**Kick-off: fixed-wing VTOL survey drone**

Our mapping customers survey quarries, pipelines and farmland where there is no runway. They need an unmanned aircraft that takes off and lands vertically and flies its survey lines on a wing. We plan 40 a year, at a build cost of at most €45,000 each.

What it must do:
- Take-off mass 60 kg, including the survey camera and 3 kg of further sensors.
- Carry the customers' camera, looking straight down: 1.5 kg, body 124 x 110 mm, 110 mm from mounting face to lens front, four M4 threads on a 90 mm square.
- Hover at 60 kg on 13 kW, for four minutes in all per flight. Full lift, in trim, at least 1.2 times the weight.
- Survey for 30 minutes at 100 km/h.
- Stand a 3 g pull-up.
- Use a 5 x 5 m cleared pad. Land at 1 m/s on rough ground.
- No liquid fuel; many sites forbid it. Field chargers are for 51.8 V (14-cell) batteries.
- Travel in a van with a 2.5 m load floor. Two people with hand tools rig it in 30 minutes.
- Work from -10 to +40 °C, in full sun and light rain.
- An emergency stop that a person can press without reaching into a rotor's disc.

We are a small unmanned-aircraft builder with our own assembly hall and workshop. Around us are the usual suppliers: machine shops, foundries, laminators, moulders, printing bureaux, sheet, tube and wood shops, foam cutters, and dealers in motors, batteries, electronics and stock sections.

# The design

**Two kinds of flight, one mass budget**

Hover asks for 589 N of quiet, slow air. Survey flight at 27.8 m/s asks for a small thrust at high speed. I first try motors that tilt and do both jobs. A hover rotor with 13 in of pitch advances 0.33 m a turn, so even at 6,300 rpm it screws forward at only 35 m/s and has little bite left at survey speed. More pitch would cost hover power, and each tilt joint would carry a rotor's full load. So four lift rotors stay fixed and a separate pusher does the cruising.

The 27 in rotors sweep 1.48 m² together. Ideal hover power is 589^1.5 / √(2 × 1.225 × 1.48) = 7.5 kW; at about 58% overall that is 13 kW, or 250 A at 51.8 V.

One battery type for everything is tempting. Full lift draws about 540 A. The energy cells I can buy give 125 A a pack, so I would need five packs, 26.5 kg. Power cells alone, for the same 3.73 kWh, weigh 20.3 kg. Two packs of each weigh 16.8 kg, so lift and cruise get separate supplies.

The wing has about 1.5 m² and 4.3 m of span. At survey speed and 60 kg it works at a lift coefficient of 0.83. At 3.5 m and the same mean chord, it would need about 1.02, too near the stall for gusty air. The 5 m pad still leaves 350 mm at each tip.

**Four rotors on two poles**

The lift motors sit on two booms, 1,250 mm apart and 1,356 mm fore and aft. The front discs clear the wing's leading edge by about 115 mm and the rear ones its trailing edge by about 145 mm. Seen from above, the front ones clear the fuselage by about 150 mm.

I take 235 N per rotor at full power. The rear motor stands 573 mm behind its last clamp, which gives 135 N m, or 57 MPa in a 36 x 30 mm tube. Carbon tube bears several hundred, which covers the peak at the 5 mm dowel hole by that clamp, so stiffness decides. An aluminium tube of that size would weigh 0.75 kg more per boom and bend far more, so the booms are bought high-modulus carbon, ground to fit their clamps. The large cable holes lie within the clamped length or under the motor mounts.

If one rear rotor pulls alone, it twists the wing with 235 N x 0.773 m = 182 N m about the main joiner. A foam-filled wing in plastic skins shouldn't carry that. A 44 mm carbon sleeve, wound at 45°, becomes the inner wing's torque tube, at 35 MPa in shear. Two 6 mm aluminium ribs bonded round it hold the boom's hardpoints. At the root a 10 mm aluminium arm passes the twist to the rear joiner, 123 mm behind: 1.5 kN.

Rotor torque alone gives weak yaw, so each motor leans 3° inboard. For 50 N more on one diagonal and 50 N less on the other, the lean adds 4 x 50 x sin 3° x 0.678 = 7 N m, about as much as the torque itself. I estimate that flexing of booms and wing takes back half of the lean's share.

The booms run on to carry the tail. A tailplane with an upright rudder on each boom would need three servos or more. An inverted V with a flat top needs two, and ties the boom ends together.

**Wing roots that come apart**

At 3 g and 60 kg a wing lifts 883 N, nine-tenths of it outside the root and acting 0.86 m out: 683 N m. At the seam I count on the 40 x 34 mm main joiner alone, at 228 MPa. A 30 mm tube with the same wall would see about 437 MPa, more than I'd trust at a sleeve's edge. Outboard of the boom, 16 x 3 mm carbon caps about 45 mm apart take over at some 168 MPa. The main joiner engages 482 mm of each wing's sleeve. Both joiners end on soft pads, so the wing always seats at the shoulder, where a sprung slider catches a grooved pin.

**Skins at forty a year**

Laid-up carbon skins would be lighter. But there are 13 large ones per aircraft, 520 a year, and each would need laying, curing and trimming by hand. The cost limit decides: they are polycarbonate sheet drawn into female moulds, 1.5 mm on the fuselage and 1 mm on wing and tail. The fuselage splits on its centre plane so that each half leaves its mould. Thin plastic would buckle, so wing and tail skins are bonded to routed foam cores.

Small pieces with bosses and double curves (nose, cowl, tips, control surfaces) are sintered PA12, since moulding tools wouldn't pay back. Frames, webs and the other ribs are laser-cut plywood that slots together and so jigs itself. Trays are 2 mm aluminium sheet. Pylons, clamps and motor mounts are milled from 6061-T6, and whatever aluminium touches a boom is anodised against corrosion by the carbon.

The ailerons have 3 mm of play at each end. A 696 mm nylon surface grows about 2.8 mm over 40 K.

For the gear I want a spring without a damper. Two arches routed from 36 mm cast nylon plate flex in a hard landing, and aluminium tube skids spread the load on soft ground.

**Motors and servos**

With 3 kg more in the nose bay, balance may lie 111 mm ahead of the rotors' centre. The front pair then carries 58%, or 171 N each. By my estimate a rotor takes 5.1 N m for 163 N, so that is 5.4 N m against 6 rated. Full power needs 7 to 8 N m against a 10 N m peak. Each lift motor has its own 160 A controller, in the wing beside the boom, under a cover with air slots.

The pusher has the same frame size: 6 N m at 7,000 rpm is 4.4 kW at the shaft. It stands on four posts behind a 9 mm firewall.

An aileron at 20° and survey speed needs about 0.3 x 473 Pa x 0.696 m x (0.076 m)² = 0.6 N m. The sealed servos are rated at 1.5. Arms and horns are both 26 mm, so the surface follows 1:1.

**Leads, switches and access**

Plus and minus of the lift supply run side by side, to spare the compasses. Leads pass through wings and booms to plugs that mate as the parts slide together. Avionics and cruise electrics sit on two drawers that unplug themselves at the rear and leave through the top hatch, as do the batteries. The camera hangs on four rubber mounts in the nose bay, over a window in a removable belly panel.

The stop button opens both supplies' contactors. It sits on the right of the nose, ahead of the rotors.

Assembly starts with the battery tray. Frames, longerons and joiner sleeves are bonded round it, then the sides close over them. Drawers, landing gear, pusher and nose follow. Wings slide on, booms are clamped below them, and the tail slides on; rotors, batteries and hatch come last. For transport the tail comes off first, then booms and wings: two screws free the tail, 24 the booms, and a finger each wing.

**Where it stands against the brief**

- Mass: an estimated 56.9 kg with the camera. The further 3 kg make 59.9 kg: to be tested. With 16 Ah lift packs of 4.4 kg it would be 62.5 kg, 4% too much, so they have 11 Ah. At the same weight per Ah each would weigh 4.4 kg x 11/16 = 3.03 kg. I allow 3.1 kg, since a pack's case doesn't shrink in step with its cells, and the two save 2.6 kg. That leaves only 0.1 kg in hand, so the loaded aircraft must be weighed.
- Further sensors: missed. The payload tray has no mounting holes for them yet. It must get them before release, once their sizes are known and room is worked out among the receivers, the radio and the leads.
- Camera: met for its fit, with 6 mm between lens and window. Whether the 76 mm opening below it cuts the corners of the picture is to be tested.
- Hover power: 13 kW at 60 kg is an estimate, to be tested. Hover time: with the two lift packs, 1,140 Wh x 0.8 / 13 kW = 4.2 minutes fully loaded, also to be tested.
- Lift reserve: in trim, 470 / 0.58 = 810 N against 588 N, or 1.38. To be tested, since it rests on 235 N from each rotor, and the lift packs give 550 A at 25C, just enough for full lift. How long the 400 A fuse and the 500 A contactor bear 540 A must be checked on their makers' curves, and larger ones fitted if that is too short.
- Survey time: the batteries allow 4.1 kW for half an hour. At 60% efficiency that covers 89 N of drag, a lift-to-drag ratio of 6.6. To be tested.
- 3 g: to be tested. The 228 and 168 MPa above must be set against the carbon suppliers' limits, and a static load test must prove the bonds.
- Pad: the aircraft fits, with 4.3 m span and 3.0 m length. Whether it keeps within the 350 mm left at each tip in wind is to be tested. Landing at 1 m/s: to be tested by drops from 51 mm, also onto one skid.
- No fuel, 51.8 V: met.
- Van: met; the longest piece is a boom, 2.14 m with its rotors turned across. Thirty minutes with 26 screws, 24 of which must be locked each time: to be tested. Liquid lock takes about a day to cure fully, so those 24 are screws with a nylon locking patch, which hold at once but have to be replaced as the patch wears.
- Heat, cold and rain: to be tested. The motors are open, and the belly has drain holes. Cold packs give less current, so how warm the lift packs must be at take-off has to be worked out.
- Stop: met; seen from above, the button is about 320 mm from the nearest rotor disc.
- Cost and forty a year: not costed, and the assembly hours aren't counted; both need a priced parts list and a work plan before release. Drawn skins, laser-cut frames and bought tubes serve both.

The weak spots are mine: no spare mass, front motors close to their rating when fully loaded, yaw softened by flexing, and contactor delays that must be matched to the controllers we buy. Before release, the front motors' heat must be measured in a loaded hover at +40 °C, and the yaw that is left set against the wind we allow.

design.py (build123d, millimetres) builds the pieces and their assembly, and ends with product, the parts list, where each made piece names the folder of its shop programs. Its other words: bodies: what moves as one, the first standing still; joins: how the copies of a body hold; joints: a tree, each at 0 in the pose drawn; stops: copies that meet at the end of a range; loops: pins that close a linkage; springs: their two ends; cables: drawn only; order: each copy with the way it comes from, and how far; show: about six seconds of the product at work; carries: the load of its use; yearly: how many are made in a year; spec: the ratings, loads, sizes and flows of such a product; drives: what moves each axis; tools: tool points with their payload; balances: it walks, flies, swims or balances. Part 1 of 4:

FILE: design.py
"""X runs aft, y to starboard; the left side is y < 0."""
import math
from bisect import bisect
from functools import cache

from build123d import *


SUB, BOTH = Mode.SUBTRACT, Mode.INTERSECT
SIDES, HANDS = (-1, 1), ("Left", "Right")
ON_FLOOR = (Align.CENTER, Align.CENTER, Align.MIN)
GLUE = 0.2  # bond line under every skin
PLAY = 0.1  # a side, in slots and tabs
BUTT = 0.09  # what a skin stops short of a butt joint, for the glue

# Fuselage: x, half width, belly, crown, height of the widest line, fullness
HULL = [(-1122, 10, 489, 509, 499, 2), (-1080, 42, 457, 547, 498, 2), (-980, 82, 415, 597, 496, 2.1), (-820, 118, 381, 647, 495, 2.3),
        (-600, 128, 360, 666, 495, 2.5), (-350, 128, 353, 667, 498, 2.8), (-100, 128, 353, 661, 502, 3), (100, 126, 356, 641, 502, 3),
        (240, 116, 369, 618, 503, 2.8), (320, 94, 408, 603, 514, 2.4), (365, 62, 463, 587, 525, 2)]
TIP_X, END_X, PROBE_Z, THRUST_Z = HULL[0][0], HULL[-1][0], HULL[0][4], HULL[-1][4]
SKIN, LIP = 1.5, 4  # depth of the skin's inside and of the lips under the seams
NOSE_X, COWL_X, SEAM, LAP = -938, 270, 0.5, 15
SILL_Z, HATCH_FRONT, HATCH_ARC_X, HATCH_R, HATCH_RAKE, HATCH_CORNER = 536, -952, -600, 295, 35, 30
TAB_X, TAB_W, TAB_R = -998, 28, 3.5
HATCH_SCREW = (-367, 25)
BELLY = [(-840, 340), (-822, 433), (-632, 417), (-628, 340)]
BELLY_SCREWS = [(-826, 35), (-635, 35)]
NOSE_TURNS, COWL_TURNS = (-78, -58, -40, -22, -4, 13), (-50, 45)
INLETS = [((165, 464), 48, 13, 77), ((126, 489), 48, 7, 1)]  # centre, length, width, angle
VENT_CORNER, VENT_PITCH, VENT_D, VENT_ROW, VENT_COLUMN = (-361, 547), 15, 2, 21, 4

# Frames, trays and what they carry
PLY, RIB, FIREWALL, GEAR_PLY, TRAY = 6, 4, 9, 9, 2
NOSE_FRAME_X, BAY_FRAME_X, FIREWALL_X, RING = -924, -612, 245, 24
FLOOR_Z, FLOOR_HALF, FLOOR_TAB, FLANGE, BAR_Z = 397, 86.5, 40, 16, 572
PAYLOAD_Z, PAYLOAD_HALF, CAMERA_X, RANGER_X, BOBBIN = 512, 60, -735, -668, 45
TRAY_HALF, TRAY_SCREW_Y, YOKE_Y, YOKE_H = 100, 94, 60, 38
LEDGE_X, LEDGE_Y, HOLD_Y = -440, 85, 74  # the longerons widen to carry the avionics tray and to hold the cruise batteries down
SLED_HALF, SLED_SCREWS = 80, [(x, side * 25) for x in (28, 138) for side in SIDES]
PACK, LIFT_PACK_H, CRUISE_PACK_H = (205, 82), 90, 127
CRUISE_PACK_X = -120
LIFT_PACK_X = CRUISE_PACK_X - PACK[0]
DECK_Z = SILL_Z + TRAY
PACK_GAP, PAD_X, PAD = 2, -200, (160, 5.5, 10)  # between the cruise batteries; the foam pads over them: length, height, width
RACK, RACK_NOSE, RACK_FLANGE, RACK_Z, RACK_SCREW = (84, 30, 30), (72, 22, 9), (116, 12, 3), 16, 52  # each tray's connector: width, height or set-back, depth

# Wing: y, leading edge, chord, thickness
WING_ROOT, WING_END = (165, -245, 460, 0.13), (2080, -135, 245, 0.12)
WING_TIP = [(0, 0, 1, 1), (22, 5, 0.97, 0.92), (42, 16, 0.88, 0.74), (58, 36, 0.72, 0.5), (70, 72, 0.42, 0.2)]  # out, back, chord, height
WING_Z, CAMBER, WING_SKIN, EDGE = 593, 0.03, 1, 1.1  # the section
ROOT_Y, END_Y, ROOT_GAP, SPIGOT = WING_ROOT[0], WING_END[0], 0.8, 12
JOINER_Z, MAIN_X, REAR_X = 605, -95, 28
MAIN_JOINER, REAR_JOINER, MAIN_SLEEVE, REAR_SLEEVE = (40, 34), (20, 16), (44, 40.1), (23, 20.1)  # outside, bore
MAIN_WEB_X, REAR_WEB_X = MAIN_X + MAIN_SLEEVE[0] / 2, REAR_X + REAR_SLEEVE[0] / 2
CAP_W, CAP_T, CRATE_Z = 16, 3, 601
INNER_RIB_Y, BOOM_RIB_YS, HINGE_RIB_YS = 410, (599, 645), (1245, 1598, 1951)  # inboard faces
BOOM_RIB, BOOM_RIB_END, TORQUE_ARM, TORQUE_ARM_XS = 6, 97, 10, (-124, 47)
MAIN_END, REAR_END, JOINER_PAD = BOOM_RIB_YS[1] + BOOM_RIB, 420, 4
HINGE_X, HINGE_Z, HINGE_GAP, AILERON_WIRE, AILERON_THROW = 60, 599, 5.5, 3, 20
AILERON_PLAY = 3  # at each end, for the heat of the sun
AILERON_YS = (HINGE_RIB_YS[0] + RIB + AILERON_PLAY, HINGE_RIB_YS[2] - AILERON_PLAY)
SERVO_X, SERVO_Y, HORN = 0, 1565, 26
BAY_X, BAY_W = -12, 102
ESC_BAY, SERVO_BAY = (INNER_RIB_Y + RIB, BOOM_RIB_YS[0]), (1500, HINGE_RIB_YS[1])
ESC_PITCH, COVER_T, TIP_SCREW_XS = 41, 1.5, (-110, 20)
PLUG_X, PLUG, LATCH_X, LATCH_Z, LATCH_TRAVEL = -27, (50, 20), -160, 601, 2.2
SOCKET_EARS, SOCKET_SCREW = (74, 5), 31  # length over the ears, depth of their seat
SHOULDER_WALL, SHOULDER_TILT = 3, 48

# Booms and rotors
BOOM_Y, BOOM_Z, BOOM_D, BOOM_WALL, ROTOR_X = 625, 535, 36, 3, 678
BOOM_FRONT, BOOM_BACK = -ROTOR_X - 30, 1390
PYLON_XS, PYLON_W, CAP_XS, CAP_L = (-172, 110), 54, (-95, -15, 75), 60
CLAMP_SCREW, DOWEL_X = (20, 22.5), 98
HARDPOINTS, HARDPOINT_BAR, HARDPOINT_BOSS = ((-140, 572), (75, 580)), (24, 8), (18, 16)  # x and seat; width and height
LEAD_XS, LEAD_Z, LEAD_HOLE, BUSH_FLANGE = (-36, 6), 606, 18, (21, 1.5)
BOOM_PLUG, PYLON_SOCKET, PYLON_SOCKET_SCREW, TAIL_SOCKET = (84, 20), (88, 22, 16), (50, 10.5), (30, 16)
MOUNT_L, MOUNT_W, MOUNT_D, MOUNT_UNDER, MOUNT_TOP, MOUNT_LUG, PINCH_Z = 32, 48, 78, 20, 25, 10, -24
MOTOR_D, MOTOR_H, MOTOR_PCD, HUB_PCD = 96, 50, 64, 30
ROTOR_R, ROTOR_PITCH, ROTOR_HUB, PLATE_D, PLATE_T = 343, 330, 10, 58, 4
PUSHER_R, PUSHER_PITCH, PUSHER_HUB, PUSHER_ANGLE = 267, 406, 18, 21
STANDOFF_D, STANDOFF_L, STANDOFF_HOLE, STANDOFF_SQUARE, CROSS_T = 14, 70, 17, 80, 4
PUSHER_X = FIREWALL_X + FIREWALL + STANDOFF_L + CROSS_T
# name, fore or aft, side, hand (1: anticlockwise from above), angle of the blades
LIFTS = [("front left", -1, -1, 1, 106), ("rear left", 1, -1, -1, -4), ("front right", -1, 1, -1, 3), ("rear right", 1, 1, 1, -4)]
CANT = 3  # the lift motors lean inboard, so that each one's thrust yaws the aircraft the same way as its torque, and as hard again

# Tail; s runs up the fin from the boom's axis
TOP_Z, FIN_LEAN, CORNER_R, TOP_HALF, TOP_LE, TOP_CHORD, TOP_THICK = 874, 41, 45, 300, 1416, 192, 0.1
TOP_SETTING = 4  # nose down, which trims the aircraft with the ruddervators near neutral
FIN_LE, FIN_SWEEP, FIN_TE, FIN_THICK = 1295, 0.27, 1642, 0.095
FIN_SPAN, RUDDER_SPAN, RUDDER_X, RUDDER_RAKE, RUDDER_GAP, RUDDER_THROW = (36, 404), (24, 403), 1561, 6, 4.5, 25
POD = [(FIN_LE, 20.5), (1380, 21), (1450, 19.5), (1510, 15.5), (1567, 9.5)]  # x, radius
POD_BOLT_X, SERVO_LEAD_X, RUDDER_WIRE, RUDDER_LUG_S = 1345, 1444, 3, 213
FIN_TUBE_X, TOP_TUBE_X, TAIL_TUBE = -164, 1472, (10, 8)
POD_SLEEVE_D, POD_COLLAR = 38.5, (41, 12)
TAIL_SERVO, RUDDER_HORN, HINGE_BUSH = (-115, 58), (60, 64), (5, 4)  # ahead of and along the hinge line
FIN_COVER, FIN_COVER_SCREWS = (1406, 1480, 130), ((1415, 42), (1464, 42))  # from x to x and up to s; x and s

# Landing gear
GEAR_XS, SKID_Y, SKID_Z, SKID_D, SKID_WALL = (-336, 188), 298, 15, 25, 1.5
SKID_X, SKID_STRAIGHT, SKID_R, SKID_BEND, SKID_END = sum(GEAR_XS) / 2, 694, 75, 30, 38
ARCH_T, LEG_W, KNEE_Z, ARCH_HALF, ARCH_TOP, ARCH_DIP, ARCH_ROUND, FOOT_Z = 36, 28, 106, 138, 362, 338, 6, 21
SADDLE_L, GEAR_BOLT, GEAR_SEAT_Z, BLOCK_Z, ARCH_SCREW_Y, ARCH_SCREW_Z = 76, (27, 45), 340, 383, 60, 349

# Probe
MAST_X, PITOT_X, VANE_X, MAST_D, PITOT_D, MAST_SEAT = -1245, -1363, -1343, 12, 8, -1080


def aim(point, way, x_dir=None):
    """The place whose z axis points along way."""
    return Plane(origin=Vector(point), z_dir=Vector(way), x_dir=x_dir).location


def flip(point, side):
    point = Vector(point)
    return Vector(point.X, side * point.Y, point.Z)


def rod(a, b, d):
    a, b = Vector(a), Vector(b)
    return Solid.make_cylinder(d / 2, (b - a).length, Plane(a, z_dir=b - a))


def block(x0, x1, y0, y1, z0, z1):
    return Solid.make_box(x1 - x0, y1 - y0, z1 - z0, Plane((x0, y0, z0)))


def curve(points, closed=False):
    return Edge.make_spline(list(points), periodic=closed, parameters=list(range(len(points) + closed)))


def loop(*edges):
    """A closed wire through the edges, with a line across each gap."""
    chain = []
    for a, b in zip(edges, edges[1:] + edges[:1]):
        chain.append(a)
        if (a @ 1 - b @ 0).length > 1e-4:
            chain.append(Edge.make_line(a @ 1, b @ 0))
    return Wire(chain)


def steps(a, b, count):
    return [a + (b - a) * k / count for k in range(count + 1)]


def solve(function, low, high):
    """Where function changes its sign between low and high."""
    sign = function(low) > 0
    for _ in range(30):
        middle = (low + high) / 2
        low, high = (middle, high) if (function(middle) > 0) == sign else (low, middle)
    return (low + high) / 2


def corners(a, b):
    return [(i * a, j * b) for i in SIDES for j in SIDES]


def circle_points(d, count=4, start=45):
    return [(d / 2 * math.cos(math.radians(start + k * 360 / count)), d / 2 * math.sin(math.radians(start + k * 360 / count))) for k in range(count)]


def turned(profile):
    """A half section (radius, z) as a sketch to revolve about z."""
    with BuildSketch(Plane.XZ) as half:
        Polygon(*profile, align=None)
    return half.sketch


def rounded(length, width, radius):
    with BuildSketch() as outline:
        RectangleRounded(length, width, radius)
    return outline.sketch


def plate(sketch, thickness):
    with BuildPart() as part:
        extrude(sketch, amount=thickness, dir=(0, 0, 1))
    return part.part


def mirrored(piece):
    with BuildPart() as part:
        mirror(piece, about=Plane.XZ)
    return part.part


def tube(size, length):
    with BuildPart() as part:
        with BuildSketch():
            Circle(size[0] / 2)
            Circle(size[1] / 2, mode=SUB)
        extrude(amount=length)
    return part.part


def across(sketch):
    """A side view carried right through the fuselage."""
    return Solid.extrude(Plane.XZ.offset(-200) * sketch.face(), (0, -400, 0))


# ---------------------------------------------------------------- the fuselage's form

def stretch(x):
    """A measure along the fuselage that spreads out its blunt ends."""
    return math.sqrt(x - TIP_X + 28) - 0.6 * math.sqrt(END_X + 35 - x)


def fair(knots, values):
    """The natural cubic spline through the values."""
    h = [b - a for a, b in zip(knots, knots[1:])]
    bend = [0.0] * len(knots)
    for _ in range(60):
        for k in range(1, len(h)):
            kink = (values[k + 1] - values[k]) / h[k] - (values[k] - values[k - 1]) / h[k - 1]
            bend[k] = (6 * kink - h[k - 1] * bend[k - 1] - h[k] * bend[k + 1]) / (2 * (h[k - 1] + h[k]))

    def value(u):
        k = min(max(bisect(knots, u) - 1, 0), len(h) - 1)
        b = (u - knots[k]) / h[k]
        a = 1 - b
        return a * values[k] + b * values[k + 1] + ((a ** 3 - a) * bend[k] + (b ** 3 - b) * bend[k + 1]) * h[k] ** 2 / 6
    return value


HULL_LINES = [fair([stretch(row[0]) for row in HULL], [row[k] for row in HULL]) for k in range(1, 6)]


def hull_spot(x, turn):
    """A point of the skin and its outward normal; turn is 0 on the right flank and 90 on the crown."""
    def yz(x, turn):
        half, belly, crown, mid, full = (line(stretch(x)) for line in HULL_LINES)
        c, s = math.cos(math.radians(turn)), math.sin(math.radians(turn))
        k = (abs(c) ** full + abs(s) ** full) ** (-1 / full)
        return complex(half * c * k, mid + (crown - mid if s > 0 else mid - belly) * s * k)
    here, round_it, along = yz(x, turn), yz(x, turn + 0.01) - yz(x, turn - 0.01), (yz(x + 0.01, turn) - yz(x - 0.01, turn)) / 0.02
    out = -1j * round_it / abs(round_it)
    return Vector(x, here.real, here.imag), Vector(-(along * out.conjugate()).real, out.real, out.imag).normalized()


def hull_point(x, turn, depth=0.0):
    point, out = hull_spot(x, turn)
    return point - Vector(0, out.Y, out.Z) * (depth / (1 - out.X ** 2))


def flank_turn(x, z, depth=0.0):
    return solve(lambda turn: hull_point(x, turn, depth).Z - z, -90, 90)


def hull_at(x, y, way):
    """The spot of the crown (way 1) or the belly (-1) over x, y."""
    return hull_spot(x, solve(lambda turn: hull_point(x, turn).Y - y, 0, 180 * way))


def half_width(x, z, depth=SKIN + GLUE):
    return hull_point(x, flank_turn(x, z, depth), depth).Y


HULL_TURNS = steps(0, 360, 32)[:-1]


@cache
def hull(depth, x0, x1):
    """The fuselage from x0 to x1, so deep under its skin."""
    count = max(4, round((stretch(x1) - stretch(x0)) / 1.7))
    inner = [solve(lambda x: stretch(x) - u, x0, x1) for u in steps(stretch(x0), stretch(x1), count)[1:-1]]
    return Solid.make_loft([Wire([curve([hull_point(x, turn, depth) for turn in HULL_TURNS], True)]) for x in (x0, *inner, x1)])


def hull_section(x, depth):
    points = [hull_point(x, turn, depth) for turn in HULL_TURNS]
    return Face(Wire([curve([Vector(p.Y, p.Z) for p in points], True)]))


def hatch_line(grow):
    """The top hatch from the side."""
    rake, centre, radius = math.radians(HATCH_RAKE), Vector(HATCH_ARC_X, SILL_Z + HATCH_R), HATCH_R + grow
    corner = Vector(HATCH_FRONT - grow * math.tan(rake / 2), SILL_Z - grow)
    with BuildSketch() as side:
        with BuildLine():
            FilletPolyline(corner + Vector(-math.cos(rake), math.sin(rake)) * 200, corner, (HATCH_ARC_X, corner.Y), radius=HATCH_CORNER + grow)
            arc = CenterArc(centre, radius, -90, 70)
            Polyline(arc @ 1, (corner.X - 200 * math.cos(rake), (arc @ 1).Y), corner + Vector(-math.cos(rake), math.sin(rake)) * 200)
        make_face()
    return side.sketch


def belly_line(grow):
    """The belly panel from the side."""
    with BuildSketch() as side:
        Polygon(*BELLY[::-1], align=None)
        offset(amount=grow, kind=Kind.INTERSECTION)
        fillet(side.vertices().sort_by(Axis.Y)[-2:], max(10 + grow, 2))
    return side.sketch


def tab_plan(grow):
    """The nose cone's tab in the front edge of the hatch."""
    with BuildSketch(Plane.XY.offset(SILL_Z)) as plan:
        with Locations((TAB_X - 30, 0)):
            RectangleRounded(60 + 2 * grow, TAB_W + 2 * grow, TAB_R + grow)
    return Solid.extrude(plan.sketch.face(), (0, 0, 100))


def round_hull(x, turns):
    return [(flip(p, side), flip(n, side)) for side in SIDES for p, n in (hull_spot(x, turn) for turn in turns)]


NOSE_SPOTS, COWL_SPOTS = round_hull(NOSE_X - LAP / 2, NOSE_TURNS), round_hull(COWL_X + LAP / 2, COWL_TURNS)
HATCH_SPOTS = [hull_at(HATCH_SCREW[0], side * HATCH_SCREW[1], 1) for side in SIDES]
BELLY_SPOTS = [hull_at(x, side * y, -1) for x, y in BELLY_SCREWS for side in SIDES]
VENTS = [(VENT_CORNER[0] + k * VENT_PITCH, VENT_CORNER[1]) for k in range(VENT_ROW)] + [(VENT_CORNER[0], VENT_CORNER[1] + k * VENT_PITCH) for k in range(1, VENT_COLUMN + 1)]
SWITCH_SPOTS = [hull_spot(x, -8) for x in (-1035, -1000)]  # stop button, ahead of the rotors' discs, and master switch, on the right of the nose cone
SWITCH_BOSS = (28, 0.5, 6)  # diameter, height over the skin, depth under it


def under(spots, start, end, d):
    """A cylinder under each spot, from one depth to another."""
    return [rod(p - n * start, p - n * end, d) for p, n in spots]


# ---------------------------------------------------------------- aerofoils

def foil(le, chord, thick, camber, u, depth=0.0):
    """x and height of a section of the NACA four-digit kind: u runs from -1 (trailing edge, below) by 0 (leading edge) to 1."""
    def at(u):
        s, r = u * u, abs(u)
        half = 5 * thick * chord * (0.2969 * r - 0.126 * s - 0.3516 * s ** 2 + 0.2843 * s ** 3 - 0.1036 * s ** 4) + EDGE * s
        return complex(le + chord * s, 4 * camber * chord * s * (1 - s) * (1.3 - 0.62 * s) + math.copysign(half, u))
    way = at(u + 1e-5) - at(u - 1e-5)
    return at(u) - 1j * way / abs(way) * depth


def wing_point(y, u, depth=0.0):
    f = (y - ROOT_Y) / (END_Y - ROOT_Y)
    p = foil(*WING_ROOT[1:], CAMBER, u, depth) * (1 - f) + foil(*WING_END[1:], CAMBER, u, depth) * f
    return Vector(p.real, y, WING_Z + p.imag)


def wing_u(x, y, way, depth=0.0):
    return solve(lambda u: wing_point(y, u, depth).X - x, 0.1 * way, way)


def wing_z(x, y, way, depth=WING_SKIN + GLUE):
    """The height of the upper (way 1) or lower (-1) skin's inside."""
    return wing_point(y, wing_u(x, y, way, depth), depth).Z


def section(point, end=1.0):
    """The closed outline through point(u), cut square at u = end."""
    return loop(curve([point(u) for u in steps(-end, 0, 14)]), curve([point(u) for u in steps(0, end, 14)]))


def skin_section(point, way):
    """One skin of a panel: from the leading edge aft along the outside, and back along the inside."""
    def face(depth):
        start = solve(lambda u: (point(u, depth) - point(0, depth)).length - BUTT, 0, 0.05 * way)
        return [point(u, depth) for u in steps(start, way, 20)]
    return loop(curve(face(0)), curve(face(WING_SKIN)[::-1]))


def fin_foil(s, v, depth=0.0, end=None):
    """The fin's fixed part: v = 1 lies just ahead of the hinge line, or at x = end."""
    le = FIN_LE + FIN_SWEEP * s
    end = end or rudder_x(s) - RUDDER_GAP
    return foil(le, FIN_TE - le, FIN_THICK, 0, v * math.sqrt((end - le) / (FIN_TE - le)), depth)


def rudder_x(s):
    return RUDDER_X + s * math.tan(math.radians(RUDDER_RAKE))


def fin_point(s, v, depth=0.0):
    f = (s - FIN_SPAN[0]) / (FIN_SPAN[1] - FIN_SPAN[0])
    p = fin_foil(FIN_SPAN[0], v, depth) * (1 - f) + fin_foil(FIN_SPAN[1], v, depth) * f
    return Vector(p.real, p.imag, s)


def top_point(y, u, depth=0.0):
    p = foil(TOP_LE, TOP_CHORD, TOP_THICK, 0, u, depth)
    return Vector(p.real, y, p.imag)


def surface_section(point, start, end, nose):
    """A control surface: both skins from u = start(way) to end, and a half-round nose."""
    below, above = curve([point(u) for u in steps(-end, start(-1), 5)]), curve([point(u) for u in steps(start(1), end, 5)])
    middle = (below @ 1 + above @ 0) / 2 - Vector(nose * (above @ 0 - below @ 1).length / 2, 0, 0)
    return loop(below, Edge.make_three_point_arc(below @ 1, middle, above @ 0), above)


FINS = [Pos(0, side * BOOM_Y, BOOM_Z) * Rot(side * FIN_LEAN, 0, 0) for side in SIDES]
HINGE_LINE = Pos(RUDDER_X, 0, 0) * Rot(0, RUDDER_RAKE, 0)
TOP_PLACE = Pos(TOP_TUBE_X, 0, TOP_Z) * Rot(0, -TOP_SETTING, 0) * Pos(-TOP_TUBE_X, 0, 0)


# ---------------------------------------------------------------- fuselage skin

def side_openings():
    """What is routed through each side, seen from the side."""
    with BuildSketch() as holes:
        for centre, length, width, angle in INLETS:
            with Locations(centre):
                SlotOverall(length, width, rotation=angle)
        for x, sleeve in ((MAIN_X, MAIN_SLEEVE), (REAR_X, REAR_SLEEVE)):
            with Locations((x, JOINER_Z)):
                Circle(sleeve[0] / 2 + GLUE)
        with Locations((PLUG_X, JOINER_Z - 4)):  # way for the wing's leads
            SlotOverall(56, 24)
    return holes.sketch


GEAR_BOLTS = [(x + dx, y) for x in GEAR_XS for dx, y in corners(*GEAR_BOLT)]
BELLY_HOLES = GEAR_BOLTS + SLED_SCREWS  # those under the cruise tray's screws also drain the belly


@cache
def make_right_side():
    with BuildPart() as side:
        add(hull(0, NOSE_X, COWL_X))
        add(block(NOSE_X - 1, COWL_X + 1, -200, BUTT, 300, 700), mode=SUB)
        add(hull(SKIN, NOSE_X - 2, COWL_X + 2), mode=SUB)
        add([across(hatch_line(SEAM)), across(belly_line(SEAM))], mode=SUB)
        extrude(Plane.XZ * side_openings(), amount=-150, mode=SUB)
        add([rod((x, 90, z), (x, 135, z), VENT_D) for x, z in VENTS] + [rod((x, y, 345), (x, y, 385), 9) for x, y in BELLY_HOLES if y > 0], mode=SUB)
    return side.part


def make_left_side():
    return mirrored(make_right_side())


def make_hatch():
    with BuildPart() as hatch:
        add(hull(0, -1040, -340))
        add(across(hatch_line(-SEAM)), mode=BOTH)
        add(hull(SKIN, -1042, -338), mode=SUB)
        add([tab_plan(SEAM), *under(HATCH_SPOTS, -2, 4, 4.5)], mode=SUB)
    return hatch.part


def make_hatch_tongue():  # hooks under the nose cone's tab
    with BuildPart() as tongue:
        add(hull(SKIN + GLUE, TAB_X - 12, TAB_X + 44))
        add(block(TAB_X - 5, TAB_X + 40, -10, 10, SILL_Z, 650), mode=BOTH)
        add(block(TAB_X - 10, TAB_X + 3, -11, 11, SILL_Z, 650).cut(hull(LIP + 1, TAB_X - 14, TAB_X + 46)), mode=SUB)
        add(hull(LIP + 3.5, TAB_X - 14, TAB_X + 46), mode=SUB)
    return tongue.part


def make_coaming():  # the lip under the rear seam of the hatch
    with BuildPart() as coaming:
        add(hull(SKIN + GLUE, HATCH_ARC_X + 10, GEAR_XS[0] - GEAR_PLY / 2 - GLUE))
        add(across(hatch_line(12)).cut(across(hatch_line(-16)), block(-700, -300, -201, 201, 400, SILL_Z + 1)), mode=BOTH)
        add(hull(LIP, HATCH_ARC_X, GEAR_XS[0] + 5), mode=SUB)
        add(under(HATCH_SPOTS, 2.6, 12, 11))
        add(under(HATCH_SPOTS, 0, 13, 5), mode=SUB)
    return coaming.part


def make_nose_cone():
    end, step = NOSE_X - SEAM, NOSE_X - LAP - 7
    with BuildPart() as nose:
        add(hull(0, TIP_X, end))
        add(under(NOSE_SPOTS, -2, 4, 2.6), mode=SUB)
        add(hull(LIP, TIP_X + 12, step), mode=SUB)
        add(hull(SKIN, step, end + 4), mode=SUB)
        add(across(hatch_line(SEAM)).cut(tab_plan(0)).cut(hull(SKIN + GLUE, -1060, step - 2)), mode=SUB)
        add(across(hatch_line(-12)).cut(tab_plan(-0.5)), mode=SUB)
        add(under(SWITCH_SPOTS, -SWITCH_BOSS[1], SWITCH_BOSS[2], SWITCH_BOSS[0]))
        add(under(SWITCH_SPOTS, -3, 9, 19.4), mode=SUB)
        add(rod((TIP_X + 6, 0, PROBE_Z), (MAST_SEAT + 5, 0, PROBE_Z), 19))
        add(rod((TIP_X - 1, 0, PROBE_Z), (MAST_SEAT, 0, PROBE_Z), MAST_D + 0.2), mode=SUB)
        add(rod((TIP_X, 0, PROBE_Z), (MAST_SEAT + 6, 0, PROBE_Z), 9), mode=SUB)
    return nose.part


def lap_ring(band, spots):
    """The lip that a cone is screwed to."""
    with BuildPart() as ring:
        add(band)
        add(under(spots, 2.6, 8, 6))
        add(under(spots, 0, 9, 1.75), mode=SUB)
    return ring.part


def make_nose_ring():
    def row(x):
        sill = flank_turn(x, SILL_Z - PLY - 1)
        turns = steps(sill, -180 - sill, 20)
        return loop(curve([hull_point(x, turn, SKIN + GLUE) for turn in turns]), curve([hull_point(x, turn, LIP) for turn in turns[::-1]]))
    return lap_ring(Solid.make_loft([row(x) for x in steps(NOSE_X - LAP, NOSE_FRAME_X, 2)]), NOSE_SPOTS)


def make_cowl_ring():
    x0, x1 = FIREWALL_X + FIREWALL, COWL_X + LAP
    return lap_ring(hull(SKIN + GLUE, x0, x1).cut(hull(LIP, x0 - 2, x1 + 2)), COWL_SPOTS)


def seam_strip(x0, x1, turn):
    """A lap under the seam between the two sides."""
    def row(x):
        turns = steps(turn - 6, turn + 6, 4)
        return loop(curve([hull_point(x, t, SKIN + PLAY) for t in turns]), curve([hull_point(x, t, LIP) for t in turns[::-1]]))
    with BuildPart() as strip:
        add(Solid.make_loft([row(x) for x in steps(x0 + GLUE, x1 - GLUE, 5)]))
    return strip.part


def make_front_keel_strip():
    return seam_strip(BAY_FRAME_X + PLY, GEAR_XS[0] - SADDLE_L / 2, -90)


def make_middle_keel_strip():
    return seam_strip(GEAR_XS[0] + SADDLE_L / 2, MAIN_WEB_X, -90)


def make_rear_keel_strip():
    return seam_strip(MAIN_WEB_X + PLY, GEAR_XS[1] - SADDLE_L / 2, -90)


def make_front_crown_strip():
    return seam_strip(GEAR_XS[0] + GEAR_PLY / 2, MAIN_WEB_X, 90)


def make_rear_crown_strip():
    return seam_strip(MAIN_WEB_X + PLY, GEAR_XS[1] - GEAR_PLY / 2, 90)


def make_cowl():
    with BuildPart() as cowl:
        add(hull(0, COWL_X + SEAM, END_X))
        add([hull(SKIN, COWL_X - 2, END_X + 2), *under(COWL_SPOTS, -2, 4, 2.6)], mode=SUB)
    return cowl.part


BELLY_XS = (BELLY[0][0] - 14, BELLY[-1][0] + 14)
PANE_Z, RANGER_Z = 382, 376


def make_belly_panel():
    with BuildPart() as panel:
        add(hull(0, *BELLY_XS))
        add(across(belly_line(-SEAM / 2)), mode=BOTH)
        add(hull(SKIN, BELLY_XS[0] - 2, BELLY_XS[1] + 2), mode=SUB)
        seats = [rod((CAMERA_X, 0, 350), (CAMERA_X, 0, PANE_Z), 92), block(RANGER_X - 12, RANGER_X + 12, -22, 22, 350, RANGER_Z)]
        add([seat & hull(SKIN / 2, *BELLY_XS) for seat in seats])
        with BuildSketch(Plane.XY.offset(350)):
            with Locations((CAMERA_X, 0)):
                Circle(38)
            with Locations((RANGER_X, 0)):
                SlotOverall(32, 14, rotation=90)
        extrude(amount=40, mode=SUB)
        add(under(BELLY_SPOTS, -2, 4, 3.3), mode=SUB)
    return panel.part


def make_belly_rim():
    with BuildPart() as rim:
        add(hull(SKIN + GLUE, *BELLY_XS))
        add(across(belly_line(10)).cut(across(belly_line(-12))), mode=BOTH)
        add(hull(LIP, BELLY_XS[0] - 2, BELLY_XS[1] + 2), mode=SUB)
        add(under(BELLY_SPOTS, 2.6, 11, 7))
        add(under(BELLY_SPOTS, 0, 12, 2.3), mode=SUB)
    return rim.part


SHOULDER_FACE = ROOT_Y - ROOT_GAP
LATCH_Y = SHOULDER_FACE - SHOULDER_WALL
SHOULDER_PLACE = Pos(0, 0, WING_Z) * Rot(0, SHOULDER_TILT, 0)  # it lies aslant in the powder bed


def shoulder_rail(u):
    """The blend from the root section into the fuselage: four control points, and the normal where it lands."""
    start = wing_point(ROOT_Y, u) - Vector(0, ROOT_GAP, 0)
    out = wing_point(ROOT_Y, u, -1) - wing_point(ROOT_Y, u)
    reach = (16 + 12 * math.sin(math.pi * u) * min(1, max(0, 3 * u))) * (1 - 0.75 * u ** 6)
    turn = flank_turn(start.X, start.Z)
    rate = (hull_point(start.X, turn + 0.5) - hull_point(start.X, turn - 0.5)).length
    spot, normal = hull_spot(start.X + reach * out.X, turn + reach * out.Z / rate)
    land = spot + normal * 1.1
    knee = start - Vector(0, (start - land).dot(normal) / normal.Y, 0)
    return start, start + (knee - start) * 0.7, knee + (land - knee) * 0.15, land, normal


@cache
def shoulder():
    rails = cache(shoulder_rail)

    def blend(t):
        return section(lambda u: sum((p * w for p, w in zip(rails(u), ((1 - t) ** 3, 3 * t * (1 - t) ** 2, 3 * t * t * (1 - t), t ** 3))), Vector()))
    sunk = section(lambda u: rails(u)[3] - rails(u)[4] * 4)
    buried = section(lambda u: Vector(rails(u)[3].X, 20, rails(u)[3].Z - 30))
    faces = [Face(blend(0)), *Shell.make_loft([blend(t) for t in steps(0, 1, 4)]).faces(), *Shell.make_loft([blend(1), sunk, buried], True).faces(), Face(buried)]
    with BuildPart() as part:
        add(Solid(Shell(faces)).fix())
        add(hull(-GLUE, -290, 250), mode=SUB)
        room = Face(section(lambda u: wing_point(ROOT_Y, u, 2.5) - Vector(0, ROOT_Y - LATCH_Y, 0), 0.93))
        add(Solid.extrude(room, (0, -140, 0)), mode=SUB)
        face = Plane((PLUG_X, SHOULDER_FACE, JOINER_Z), (1, 0, 0), (0, -1, 0))  # the wing socket is screwed in from outside
        extrude(face.offset(1) * rounded(SOCKET_EARS[0] + 6, PLUG[1] + 6, 4), amount=14)
        extrude(face * rounded(SOCKET_EARS[0] + 1, PLUG[1] + 1, 3), amount=SOCKET_EARS[1], mode=SUB)
        extrude(face * rounded(PLUG[0] + 1, PLUG[1] + 1, 3), amount=16, mode=SUB)
        add([face * rod((side * SOCKET_SCREW, 0, 0), (side * SOCKET_SCREW, 0, 16), 2.3) for side in SIDES], mode=SUB)
        with BuildSketch(Plane.XZ.offset(-ROOT_Y)):  # sleeves and latch
            for x, sleeve in ((MAIN_X, MAIN_SLEEVE), (REAR_X, REAR_SLEEVE)):
                with Locations((x, JOINER_Z)):
                    Circle(sleeve[0] / 2 + PLAY)
            with Locations((LATCH_X, LATCH_Z)):
                Circle(5.25)
        extrude(amount=6, mode=SUB)
        add(block(LATCH_X - 8.4, LATCH_X + 8.4, LATCH_Y - 5.6, LATCH_Y - 0.02, 560, LATCH_Z - 10), mode=SUB)
        with Locations(*[aim((LATCH_X + x, SHOULDER_FACE, LATCH_Z), (0, 1, 0)) for x in LATCH_SCREW_XS]):
            CounterSinkHole(1.7, 3.4, 5, 90)
    return part.part


def make_right_shoulder():
    with BuildPart() as part:
        add(shoulder().transform_shape(Matrix(SHOULDER_PLACE.inverse().wrapped.Transformation())))
    return part.part


def make_left_shoulder():
    return mirrored(make_right_shoulder())


# ---------------------------------------------------------------- frames and trays

GEAR_FRAME_XS = [x - GEAR_PLY / 2 for x in GEAR_XS]
FRAMES = [(NOSE_FRAME_X, PLY), (BAY_FRAME_X, PLY), (GEAR_FRAME_XS[0], GEAR_PLY), (MAIN_WEB_X, PLY), (REAR_WEB_X, PLY), (GEAR_FRAME_XS[1], GEAR_PLY), (FIREWALL_X, FIREWALL)]
PUSHER_BOLTS = [(y, THRUST_Z + z) for y, z in corners(STANDOFF_SQUARE / 2, STANDOFF_SQUARE / 2)]
RACK_XS = (MAIN_WEB_X - RACK_FLANGE[1] - RACK_FLANGE[2], FIREWALL_X + FIREWALL - RACK_FLANGE[1])  # mouths of the trays' sockets
RACK_ZS = (DECK_Z + RACK_Z, FLOOR_Z + 2 * TRAY + RACK_Z)


def lap_y(x):
    """Where a frame and the longeron change places in their halving joint."""
    return round(half_width(x, SILL_Z)) - RING / 2


def frame_blank(x, thickness=PLY):
    with BuildSketch() as blank:
        add(hull_section(x if x < -400 else x + thickness, SKIN + (PLAY if x == NOSE_FRAME_X else GLUE)))  # the skin flares away from the nose frame, so it is cut closer
        with Locations(*[(side * (lap_y(x) + 20), SILL_Z - PLY / 2) for side in SIDES]):
            Rectangle(40, PLY + PLAY, mode=SUB)
    return blank.sketch


def low_frame(x, window):
    """A frame under the hatch, with a seat for the payload tray."""
    with BuildSketch() as frame:
        add(frame_blank(x))
        with Locations((0, SILL_Z + 100)):
            Rectangle(300, 200, mode=SUB)
        with Locations((0, PAYLOAD_Z + 20)):
            Rectangle(2 * (PAYLOAD_HALF + PLAY), 40, mode=SUB)
        with Locations((0, PAYLOAD_Z - 10 - window[1] / 2)):
            RectangleRounded(*window, 18, mode=SUB)
    return frame.sketch


def ring_frame(x, top=700, half=FLOOR_HALF, thickness=PLY):
    """A frame that the batteries or the cruise tray slide through."""
    with BuildSketch() as window:
        add(hull_section(x, SKIN + RING))
        with Locations((0, (FLOOR_Z + top) / 2)):
            Rectangle(300, top - FLOOR_Z, mode=BOTH)
        with Locations((0, FLOOR_Z + 60)):
            RectangleRounded(2 * half + 1, 120, 2)
    return frame_blank(x, thickness) - window.sketch


def gear_frame(x, half):
    with BuildSketch() as frame:
        add(ring_frame(x, half=half, thickness=GEAR_PLY))
        with Locations((0, BLOCK_Z - 25)):
            Rectangle(2 * (GEAR_BOLT[1] + 11 + PLAY), 50, mode=SUB)
    return frame.sketch


def spar_frame(x, top):
    with BuildSketch() as frame:
        add(ring_frame(x, top))
        with Locations(*[(side * YOKE_Y, JOINER_Z) for side in SIDES]):
            Rectangle(RIB + 2 * GLUE, YOKE_H + 2 * PLAY, mode=SUB)
        with Locations((0, JOINER_Z + 2)):
            SlotOverall(80, 36, mode=SUB)
    return frame.sketch


def make_nose_frame():
    return plate(low_frame(NOSE_FRAME_X, (90, 66)), PLY)


def make_bay_frame():
    with BuildSketch() as frame:
        add(low_frame(BAY_FRAME_X, (170, 80)))
        with Locations((0, FLOOR_Z + 1.5 * TRAY)):
            Rectangle(2 * (FLOOR_TAB + PLAY), 3 * TRAY, mode=SUB)
    return plate(frame.sketch, PLY)


def make_front_gear_frame():
    return plate(gear_frame(GEAR_FRAME_XS[0], FLOOR_HALF), GEAR_PLY)


def make_rear_gear_frame():
    return plate(gear_frame(GEAR_FRAME_XS[1], SLED_HALF), GEAR_PLY)


def rack_seat(z):
    """The opening for a tray's socket, and the pilots of its screws."""
    with BuildSketch() as seat:
        with Locations((0, z - 0.5)):
            Rectangle(RACK[0] + 1, RACK[1] + 2)
        with Locations(*[(side * RACK_SCREW, z) for side in SIDES]):
            Circle(1.1)
    return seat.sketch


def make_main_spar_frame():  # the avionics tray slides under its cross bar
    return plate(spar_frame(MAIN_WEB_X, DECK_Z + 0.4) - rack_seat(RACK_ZS[0]), PLY)


def make_rear_spar_frame():
    with BuildSketch() as frame:
        add(spar_frame(REAR_WEB_X, BAR_Z))
        with Locations(*[(0, hull_point(REAR_WEB_X + PLY, turn, LIP - 2).Z) for turn in (-90, 90)]):  # the seam's strips pass here
            Rectangle(30, 6, mode=SUB)
    return plate(frame.sketch, PLY)


def make_firewall():
    with BuildSketch() as wall:
        add(frame_blank(FIREWALL_X, FIREWALL))
        with Locations(*PUSHER_BOLTS):
            Circle(3.3, mode=SUB)
        with Locations((0, THRUST_Z)):
            Circle(24, mode=SUB)
        with Locations((0, 456)):  # cooling air and the loom to the avionics
            SlotOverall(140, 28, mode=SUB)
        add(rack_seat(RACK_ZS[1]), mode=SUB)
    return plate(wall.sketch, FIREWALL)


def rail_plan(x0, x1, z, inset, width):
    """A strip that follows the inside of the right flank at the height z."""
    xs = steps(x0, x1, max(4, round((x1 - x0) / 60)))
    edge = [half_width(x, z) - inset for x in xs]
    return Face(loop(curve([Vector(x, y - width) for x, y in zip(xs, edge)]), curve([Vector(x, y) for x, y in zip(xs, edge)][::-1])))


def make_longeron():
    with BuildSketch() as strip:
        add(rail_plan(NOSE_FRAME_X, FIREWALL_X + FIREWALL, SILL_Z, 0, RING))
        step = GEAR_XS[0]
        Polygon((LEDGE_X, 110), (LEDGE_X, LEDGE_Y), (step, LEDGE_Y), (step, HOLD_Y), (REAR_WEB_X + PLY / 2, HOLD_Y), (REAR_WEB_X + PLY / 2, 110), align=None)
        for x, thickness in FRAMES:
            with Locations((x + thickness / 2, lap_y(x) - 25)):
                Rectangle(thickness + PLAY, 50, mode=SUB)
        with Locations((EAR_SCREW_X, TRAY_SCREW_Y)):
            Circle(1.1, mode=SUB)
    return plate(strip.sketch, PLY)


RAIL_XS, RAIL_Z, HOOP_X = (NOSE_FRAME_X + 8, BAY_FRAME_X - 4), SILL_Z + 2, -790


def make_hatch_rail():
    return plate(rail_plan(*RAIL_XS, RAIL_Z + RIB, 0, 18), RIB)


def make_hatch_gasket():  # 3 thick, squeezed to 2
    return plate(rail_plan(*RAIL_XS, RAIL_Z + RIB, 3, 12), 3)


def make_battery_pad():  # squeezed to 4; its ramp faces the hatch
    length, height, width = PAD
    with BuildSketch() as side:
        Polygon((0, 0), (0, -2), (20, -height), (length, -height), (length, 0), align=None)
    return plate(side.sketch, width)


def make_hatch_hoop():
    with BuildSketch() as hoop:
        add(hull_section(HOOP_X, SKIN + GLUE))
        add(hull_section(HOOP_X, SKIN + 15), mode=SUB)
        with Locations((0, RAIL_Z + RIB - 150)):
            Rectangle(300, 300, mode=SUB)
    return plate(hoop.sketch, RIB)


def make_yoke():
    """Ties both sleeves to the spar frames."""
    with BuildSketch() as yoke:
        with Locations((MAIN_WEB_X - 27, JOINER_Z)):
            RectangleRounded(54, 58, 3)
        with Locations(((MAIN_WEB_X + REAR_WEB_X) / 2 + 4, JOINER_Z)):
            RectangleRounded(REAR_WEB_X - MAIN_WEB_X + 20, YOKE_H, 3)
        for x, sleeve in ((MAIN_X, MAIN_SLEEVE), (REAR_X, REAR_SLEEVE)):
            with Locations((x, JOINER_Z)):
                Circle(sleeve[0] / 2 + PLAY, mode=SUB)
        with Locations((PLUG_X, JOINER_Z)):
            SlotOverall(62, 26, mode=SUB)
    return plate(yoke.sketch, RIB)


EAR_SCREW_X, FLOOR_END, SLED_END, RACK_DRAW = LEDGE_X + 20, GEAR_FRAME_XS[1], RACK_XS[1] - 0.5, RACK_NOSE[2] + 1
STOP_X, SLED_X = LIFT_PACK_X - PACK[0] / 2, CRUISE_PACK_X + PACK[0] / 2
STOP, STOP_SCREW_X, STOP_SCREW_Y, STOP_HOLE = (20, 2, 150), 12, 66, 5.5  # leg, wall, length; the wide holes let it be set against the batteries
STOP_SCREWS = [(STOP_X - STOP_SCREW_X, side * STOP_SCREW_Y) for side in SIDES]
FLOOR_START, BEND_R, CLINCH_HOLE = BAY_FRAME_X + PLY, 2, 5.4
FLOOR_TABS = [(BAY_FRAME_X, FLOOR_START, FLOOR_TAB), (FLOOR_END, FLOOR_END + GEAR_PLY, FLOOR_TAB)]
PAYLOAD_XS = (NOSE_FRAME_X, BAY_FRAME_X + PLY)


def unit_holes(tray):
    return [(x + dx, y + dy) for on, _, (x, y), holes in UNITS if on == tray for dx, dy in holes]


def flat_tray(name, x0, x1, half, screw_xs=()):
    with BuildSketch() as tray:
        with Locations(((x0 + x1) / 2, 0)):
            RectangleRounded(x1 - x0, 2 * half, 6)
        with Locations(*unit_holes(name), *[(x, side * TRAY_SCREW_Y) for x in screw_xs for side in SIDES]):
            Circle(1.7, mode=SUB)
    return tray.sketch


def make_avionics_tray():
    """A drawer that unplugs itself and comes out through the hatch; its two ears reach forward to where a driver gets at them."""
    with BuildSketch() as tray:
        add(flat_tray("avionics", LEDGE_X + 10, MAIN_WEB_X + PLY, TRAY_HALF, [EAR_SCREW_X]))
        with Locations((GEAR_XS[0] + 3 - 100, 0)):
            RectangleRounded(200, 2 * LEDGE_Y, 10, mode=SUB)
        with Locations((-280, 38)):
            RectangleRounded(70, 50, 6, mode=SUB)
    return plate(tray.sketch, TRAY)


def make_cruise_tray():
    """A sled that slides in on the battery tray and plugs itself in at the firewall; its front edge stops the batteries."""
    with BuildSketch() as tray:
        add(flat_tray("cruise", SLED_X, SLED_END, SLED_HALF))
        with Locations(*SLED_SCREWS):
            Circle(CLINCH_HOLE / 2, mode=SUB)
    return plate(tray.sketch, TRAY)


def channel(x0, x1, half, openings, tabs=()):
    """Sheet with both edges folded up; a tab is (from x, to x, half width)."""
    with BuildPart() as tray:
        with BuildSketch(Plane.YZ.offset(x0)):
            for inset, mode in ((0, Mode.ADD), (TRAY, SUB)):
                with Locations((0, 30)):
                    RectangleRounded(2 * (half - inset), 60 - 2 * inset, BEND_R + TRAY - inset, mode=mode)
            with Locations((0, FLANGE + 30)):
                Rectangle(200, 60, mode=SUB)
        extrude(amount=x1 - x0)
        for start, end, y in tabs:
            add(block(start, end, -y, y, 0, TRAY))
        extrude(openings, amount=TRAY, mode=SUB)
    return tray.part


def payload_openings():
    with BuildSketch() as holes:
        with Locations(*unit_holes("payload")):
            Circle(1.7)
        with Locations((CAMERA_X, 0)):
            RectangleRounded(60, 60, 10)
            with Locations(*corners(BOBBIN, BOBBIN)):
                Circle(2.25)
    return holes.sketch


def make_payload_tray():
    return channel(*PAYLOAD_XS, PAYLOAD_HALF, payload_openings())


def floor_openings():
    with BuildSketch() as holes:
        with Locations(*[(x - RACK_DRAW / 2, y) for x, y in unit_holes("cruise") if x < FLOOR_END + GEAR_PLY]):  # the heads under the sled slide in these
            SlotCenterToCenter(RACK_DRAW, 8)
        for points, d in ((SLED_SCREWS, 4.5), (STOP_SCREWS, CLINCH_HOLE)):
            with Locations(*points):
                Circle(d / 2)
        with Locations(*[(x + dx, y) for x in (LIFT_PACK_X, CRUISE_PACK_X) for dx, y in corners(50, 41)], *[(-540, side * 41) for side in SIDES]):
            RectangleRounded(74, 48, 12)
    return holes.sketch


def make_battery_tray():
    return channel(FLOOR_START, FLOOR_END, FLOOR_HALF, floor_openings(), FLOOR_TABS)


def make_battery_stop():
    leg, wall, length = STOP
    with BuildPart() as stop:
        with BuildSketch(Plane.XZ):
            Polygon((0, 0), (leg, 0), (leg, wall), (wall, wall), (wall, leg), (0, leg), align=None)
        extrude(amount=length / 2, both=True)
        with Locations(*[(STOP_SCREW_X, side * STOP_SCREW_Y, wall) for side in SIDES]):
            Hole(STOP_HOLE / 2)
    return stop.part


# ---------------------------------------------------------------- landing gear

def arch_top(y):
    radius = (ARCH_HALF ** 2 + (ARCH_TOP - ARCH_DIP) ** 2) / (2 * (ARCH_TOP - ARCH_DIP))
    return ARCH_DIP + radius - math.sqrt(radius ** 2 - y * y)


def arch_line():
    """The arch from ahead, with its legs run down to the floor."""
    outer, inner = SKID_Y + LEG_W / 2, SKID_Y - LEG_W / 2
    crotch, sag = (124, 324), 298
    with BuildSketch() as arch:
        with BuildLine():
            ThreePointArc((-ARCH_HALF, ARCH_TOP), (0, ARCH_DIP), (ARCH_HALF, ARCH_TOP))
            ThreePointArc((-crotch[0], crotch[1]), (0, sag), crotch)
            for side in SIDES:
                Polyline(*[(side * y, z) for y, z in ((ARCH_HALF, ARCH_TOP), (outer, KNEE_Z + 7), (outer, 0), (inner, 0), (inner, KNEE_Z - 5), crotch)])
        make_face()
        for low, high, radius in ((ARCH_TOP - 1, 400, 10), (KNEE_Z, 200, 50), (50, KNEE_Z, 26), (crotch[1] - 1, crotch[1] + 1, 42)):
            fillet(arch.vertices().filter_by_position(Axis.Y, low, high).filter_by(lambda v: abs(v.X) > 100 and (radius != 26 or abs(v.X) < SKID_Y)), radius)
    return arch.sketch


def arch_feet():
    with BuildSketch() as feet:
        with Locations(*[(side * SKID_Y, SKID_Z) for side in SIDES]):
            Circle(SKID_D / 2 + 0.05)
            with Locations((0, FOOT_Z - SKID_Z - 20)):
                Rectangle(60, 40)
    return feet.sketch


ARCH_TAPS = [((side * ARCH_SCREW_Y, arch_top(ARCH_SCREW_Y)), -1, 6, 20) for side in SIDES] + [((side * SKID_Y, SKID_Z + SKID_D / 2), 1, 5, 16) for side in SIDES]  # mouth, way, thread, depth

@cache
def make_gear_arch():
    with BuildPart() as arch:
        extrude(arch_line(), amount=ARCH_T, dir=(0, 0, 1))
        fillet([e for e in arch.edges() if abs(e.center().Z - ARCH_T / 2) > 1 and e.center().Y > 1], ARCH_ROUND)
        extrude(arch_feet(), amount=ARCH_T, mode=SUB)
        add([rod((y, z - way, ARCH_T / 2), (y, z + way * depth, ARCH_T / 2), d) for (y, z), way, d, depth in ARCH_TAPS], mode=SUB)
    return arch.part


SADDLE = [(0, 78, 333, 372), (45, 78, 335, 376), (80, 68, 341, 388), (108, 58, 349, 397), (128, 54, 358, 397), (139, 44, 368, 391)]  # y, length, underside, top


def saddle(x):
    """The cradle between an arch and the belly."""
    rows = [(-y, *row) for y, *row in SADDLE[:0:-1]] + SADDLE
    with BuildPart() as pad:
        add(Solid.make_loft([(Plane.XZ.offset(-y) * Pos(x, (low + high) / 2) * rounded(length, high - low, 6)).wire() for y, length, low, high in rows]))
        add(hull(-GLUE, x - 50, x + 50), mode=SUB)
        with BuildSketch(Plane.YZ.offset(x - ARCH_T / 2 - PLAY)):
            with BuildLine():
                seat = ThreePointArc((-150, arch_top(150) + 0.05), (0, ARCH_DIP + 0.05), (150, arch_top(150) + 0.05))
                Polyline(seat @ 1, (150, 300), (-150, 300), seat @ 0)
            make_face()
        extrude(amount=ARCH_T + 2 * PLAY, mode=SUB)
        for y, width, floor in ((0, 68, 344), (-86, 30, 355), (86, 30, 355)):  # pockets
            extrude(Pos(x, y, floor) * rounded(44, width, 6), amount=50, mode=SUB)
        for dx, y in corners(*GEAR_BOLT):
            add([rod((x + dx, y, 320), (x + dx, y, GEAR_SEAT_Z), 12), rod((x + dx, y, GEAR_SEAT_Z), (x + dx, y, 390), 6.6)], mode=SUB)
        with Locations(*[(x, side * ARCH_SCREW_Y, ARCH_SCREW_Z + 40) for side in SIDES]):
            CounterBoreHole(3.3, 5.6, 40, 60)
    return pad.part


def gear_block(x):  # hardpoint inside the belly, with traps for the nuts
    half = GEAR_BOLT[1] + 11
    with BuildPart() as hard:
        add(block(x - SADDLE_L / 2, x + SADDLE_L / 2, -half, half, 340, BLOCK_Z))
        add(hull(SKIN + GLUE, x - 50, x + 50), mode=BOTH)
        with BuildSketch(Plane.XY.offset(BLOCK_Z)):
            with Locations(*[(x + dx, y) for dx, y in corners(*GEAR_BOLT)]):
                RegularPolygon(5.15, 6, major_radius=False)
            with Locations(*[(x + side * 21, 0) for side in SIDES]):
                RectangleRounded(26, 62, 5)
        extrude(amount=-5, mode=SUB)
        with Locations(*[(x + dx, y, BLOCK_Z) for dx, y in corners(*GEAR_BOLT)]):
            Hole(3.3)
    return hard.part


def make_front_saddle():
    return saddle(GEAR_XS[0])


def make_rear_saddle():
    return saddle(GEAR_XS[1])


def make_front_gear_block():
    return gear_block(GEAR_XS[0])


def make_rear_gear_block():
    return gear_block(GEAR_XS[1])


def skid_end(way):
    """The place of a skid's upturned end, with z pointing out of the tube."""
    bend = math.radians(SKID_BEND)
    out = Vector(way * math.cos(bend), 0, math.sin(bend))
    return aim(Vector(way * (SKID_STRAIGHT / 2 + SKID_R * math.sin(bend)), 0, SKID_R * (1 - math.cos(bend))) + out * SKID_END, out)


def make_skid():
    with BuildPart() as skid:
        with BuildLine(Plane.XZ) as line:
            corner = SKID_STRAIGHT / 2 + SKID_R * math.tan(math.radians(SKID_BEND / 2))
            end = skid_end(1).position
            FilletPolyline((-end.X, end.Z), (-corner, 0), (corner, 0), (end.X, end.Z), radius=SKID_R)
        with BuildSketch(Plane(skid_end(-1))):
            Circle(SKID_D / 2)
            Circle(SKID_D / 2 - SKID_WALL, mode=SUB)
        sweep(path=line.wire())
        for x in GEAR_XS:  # the screw's hole, and the way in for its head
            add([rod((x - SKID_X, 0, 0), (x - SKID_X, 0, SKID_D), 5.5), rod((x - SKID_X, 0, 0), (x - SKID_X, 0, -SKID_D), 10)], mode=SUB)
    return skid.part


def make_skid_plug():
    bore = SKID_D / 2 - SKID_WALL - PLAY
    with BuildPart() as plug:
        revolve(turned([(bore - 2, -12), (bore - 0.6, -12), (bore, -11.4), (bore, 0), (SKID_D / 2, 0), (SKID_D / 2, 10), (0, 10), (0, 2), (bore - 2, 2)]))
        fillet(plug.edges().filter_by(GeomType.CIRCLE).sort_by(Axis.Z)[-1], 9)
    return plug.part


def make_wear_pad():
    with BuildPart() as pad:
        with BuildSketch(Plane.YZ):
            Circle(SKID_Z)
            Circle(SKID_D / 2 + PLAY, mode=SUB)
            Polygon((0, 0), (-14, -20), (14, -20), align=None, mode=BOTH)
        extrude(amount=30, both=True)
    return pad.part


def make_foot_blend():
    """The fillet from a leg into the skid; z runs along the skid, away from the leg."""
    inner, land, radius = SKID_D / 2 + PLAY, 0.9, 5
    with BuildPart() as blend:
        with BuildSketch(Plane.XZ.rotated((0, 0, -40))):
            with Locations((inner, 0)):
                Rectangle(land + radius, land + radius, align=(Align.MIN, Align.MIN))
            with Locations((inner + land + radius, land + radius)):
                Circle(radius, mode=SUB)
        revolve(revolution_arc=80)
    return blend.part


# ---------------------------------------------------------------- probe

def make_probe_mast():
    return tube((MAST_D, PITOT_D), MAST_SEAT - MAST_X)


def make_pitot_tube():
    length, r = MAST_X - PITOT_X, PITOT_D / 2
    with BuildPart() as pitot:
        revolve(turned([(3, -25), (r - 0.03, -25), (r - 0.03, 0), (r, 0), (r, length), (1, length), (1, length - 10), (3, length - 10)]))
        fillet(pitot.edges().filter_by(GeomType.CIRCLE).group_by(Axis.Z)[-1].sort_by(SortBy.RADIUS)[-1], 2.5)
    return pitot.part


def make_vane_post():
    with BuildPart() as post:
        add([rod((-4, 0, 0), (4, 0, 0), PITOT_D + 1.8), rod((0, 0, 0), (0, 0, -19), 5)])
        add([rod((-5, 0, 0), (5, 0, 0), PITOT_D + 0.1), rod((0, 0, -10), (0, 0, -22), 2.6)], mode=SUB)
    return post.part


def make_vane():
    drop = -35
    with BuildPart() as vane:
        add([rod((0, 0, -10.2), (0, 0, drop), 2.5), rod((0, 0, -26), (0, 0, drop), 4.5), rod((-30, 0, drop), (30, 0, drop), 3.6), rod((-35, 0, drop), (-26, 0, drop), 5.5)])
        with BuildSketch(Plane.XZ):
            Polygon((12, drop - 1), (30, drop - 5), (30, drop + 5), (12, drop + 1), align=None)
        extrude(amount=0.5, both=True)
    return vane.part


# ---------------------------------------------------------------- wing (the right one; the left is its mirror)

@cache
def wing_skin(way):
    return Solid.make_loft([skin_section(lambda u, depth: wing_point(y, u, depth), way) for y in (ROOT_Y, END_Y - BUTT)], True)


def aileron_gap():
    with BuildSketch() as gap:
        with Locations((HINGE_X - HINGE_GAP + 100, sum(AILERON_YS) / 2)):
            RectangleRounded(200, AILERON_YS[1] - AILERON_YS[0] + 2 * AILERON_PLAY, 1.6)
    return gap.sketch


def cover_size(bay):
    return BAY_W - 8, bay[1] - bay[0] - 12


def lower_openings():
    with BuildSketch() as holes:
        for bay in (ESC_BAY, SERVO_BAY):
            with Locations((BAY_X, sum(bay) / 2)):
                RectangleRounded(*(size + 1 for size in cover_size(bay)), 8.5)
        with Locations(*[(x, BOOM_Y) for x, _ in HARDPOINTS]):
            Circle(HARDPOINT_BOSS[0] / 2 + 0.5)
        with Locations((sum(LEAD_XS) / 2, BOOM_Y)):
            RectangleRounded(80, 34, 10)
    return holes.sketch


def wing_spot(x, y, way):
    """A point of the wing's outside and its outward normal."""
    u = wing_u(x, y, way)
    return wing_point(y, u), (wing_point(y, u) - wing_point(y, u, 1)).normalized()


TIP_SPOTS = [wing_spot(x, END_Y - SPIGOT / 2, -1) for x in TIP_SCREW_XS]
AILERON_WIRE_END = END_Y + 8


@cache
def make_right_upper_skin():
    with BuildPart() as skin:
        add(wing_skin(1))
        extrude(Pos(0, 0, WING_Z - 50) * aileron_gap(), amount=100, mode=SUB)
    return skin.part


@cache
def make_right_lower_skin():
    with BuildPart() as skin:
        add(wing_skin(-1))
        extrude(Pos(0, 0, WING_Z - 50) * (aileron_gap() + lower_openings()), amount=100, mode=SUB)
        add(under(TIP_SPOTS, -2, 3, 2.6), mode=SUB)
    return skin.part


def make_left_upper_skin():
    return mirrored(make_right_upper_skin())


def make_left_lower_skin():
    return mirrored(make_right_lower_skin())


@cache
def make_right_wing_tip():
    def row(out, back, chord, height):
        def point(u):
            p = foil(WING_END[1] + back, WING_END[2] * chord, WING_END[3] * height / chord, CAMBER, u)
            return Vector(p.real, END_Y + out, WING_Z + (1 - height) * 3 + p.imag)
        return section(point)

    def room(y, scale):
        middle = Vector(-30, y, WING_Z + 6)
        return section(lambda u: middle + (wing_point(END_Y, u, 2.6) + Vector(0, y - END_Y, 0) - middle) * scale, 0.86)
    with BuildPart() as tip:
        add(Solid.make_loft([row(*r) for r in WING_TIP]))
        add(Solid.extrude(Face(section(lambda u: wing_point(END_Y, u, WING_SKIN + GLUE), 0.93)), (0, -SPIGOT, 0)))
        add(Solid.make_loft([room(END_Y - SPIGOT - 1, 1), room(END_Y + 10, 0.98), room(END_Y + 48, 0.55)], True), mode=SUB)
        add(under(TIP_SPOTS, 2, 8, 6))  # two screws hold the tip, and the aileron's wire comes out with it
        add([*under(TIP_SPOTS, 0, 9, 1.75), rod((HINGE_X, END_Y - SPIGOT - 1, HINGE_Z), (HINGE_X, AILERON_WIRE_END, HINGE_Z), AILERON_WIRE + 0.1)], mode=SUB)
    return tip.part


def make_left_wing_tip():
    return mirrored(make_right_wing_tip())


# Spars and ribs
SPAR_YS = (ROOT_Y, END_Y - SPIGOT - GLUE)
CAP_X, WEB_Y, STRINGER = MAIN_WEB_X + RIB / 2, ROOT_Y + PLY + TORQUE_ARM, 7


@cache
def straight_under(x0, x1, way):
    """The heights at both ends of a straight edge that stays inside the skin between x0 and x1."""
    heights = [min(way * wing_z(x, y, way, WING_SKIN + PLAY) for x in (x0, x1)) for y in steps(*SPAR_YS, 8)]
    sag = max(line - height for line, height in zip(steps(heights[0], heights[-1], 8), heights))
    return way * (heights[0] - sag), way * (heights[-1] - sag)


def spar_edge(y, way, main=True):
    """The upper or lower edge of a web."""
    z0, z1 = straight_under(CAP_X - CAP_W / 2, CAP_X + CAP_W / 2, way) if main else straight_under(REAR_WEB_X, REAR_WEB_X + RIB, way)
    return z0 + (z1 - z0) * (y - SPAR_YS[0]) / (SPAR_YS[1] - SPAR_YS[0]) - way * CAP_T * main


def web(span, main, ribs=()):
    """A web with a halving slot for each rib (inboard face, thickness) that crosses it."""
    with BuildSketch() as side:
        Polygon(*[(y, spar_edge(y, way, main)) for y, way in ((span[0], -1), (span[1], -1), (span[1], 1), (span[0], 1))], align=None)
        for y, thickness in ribs:
            with Locations((y + thickness / 2, CRATE_Z + 25)):
                Rectangle(thickness + PLAY, 50, mode=SUB)
    return plate(side.sketch, RIB)
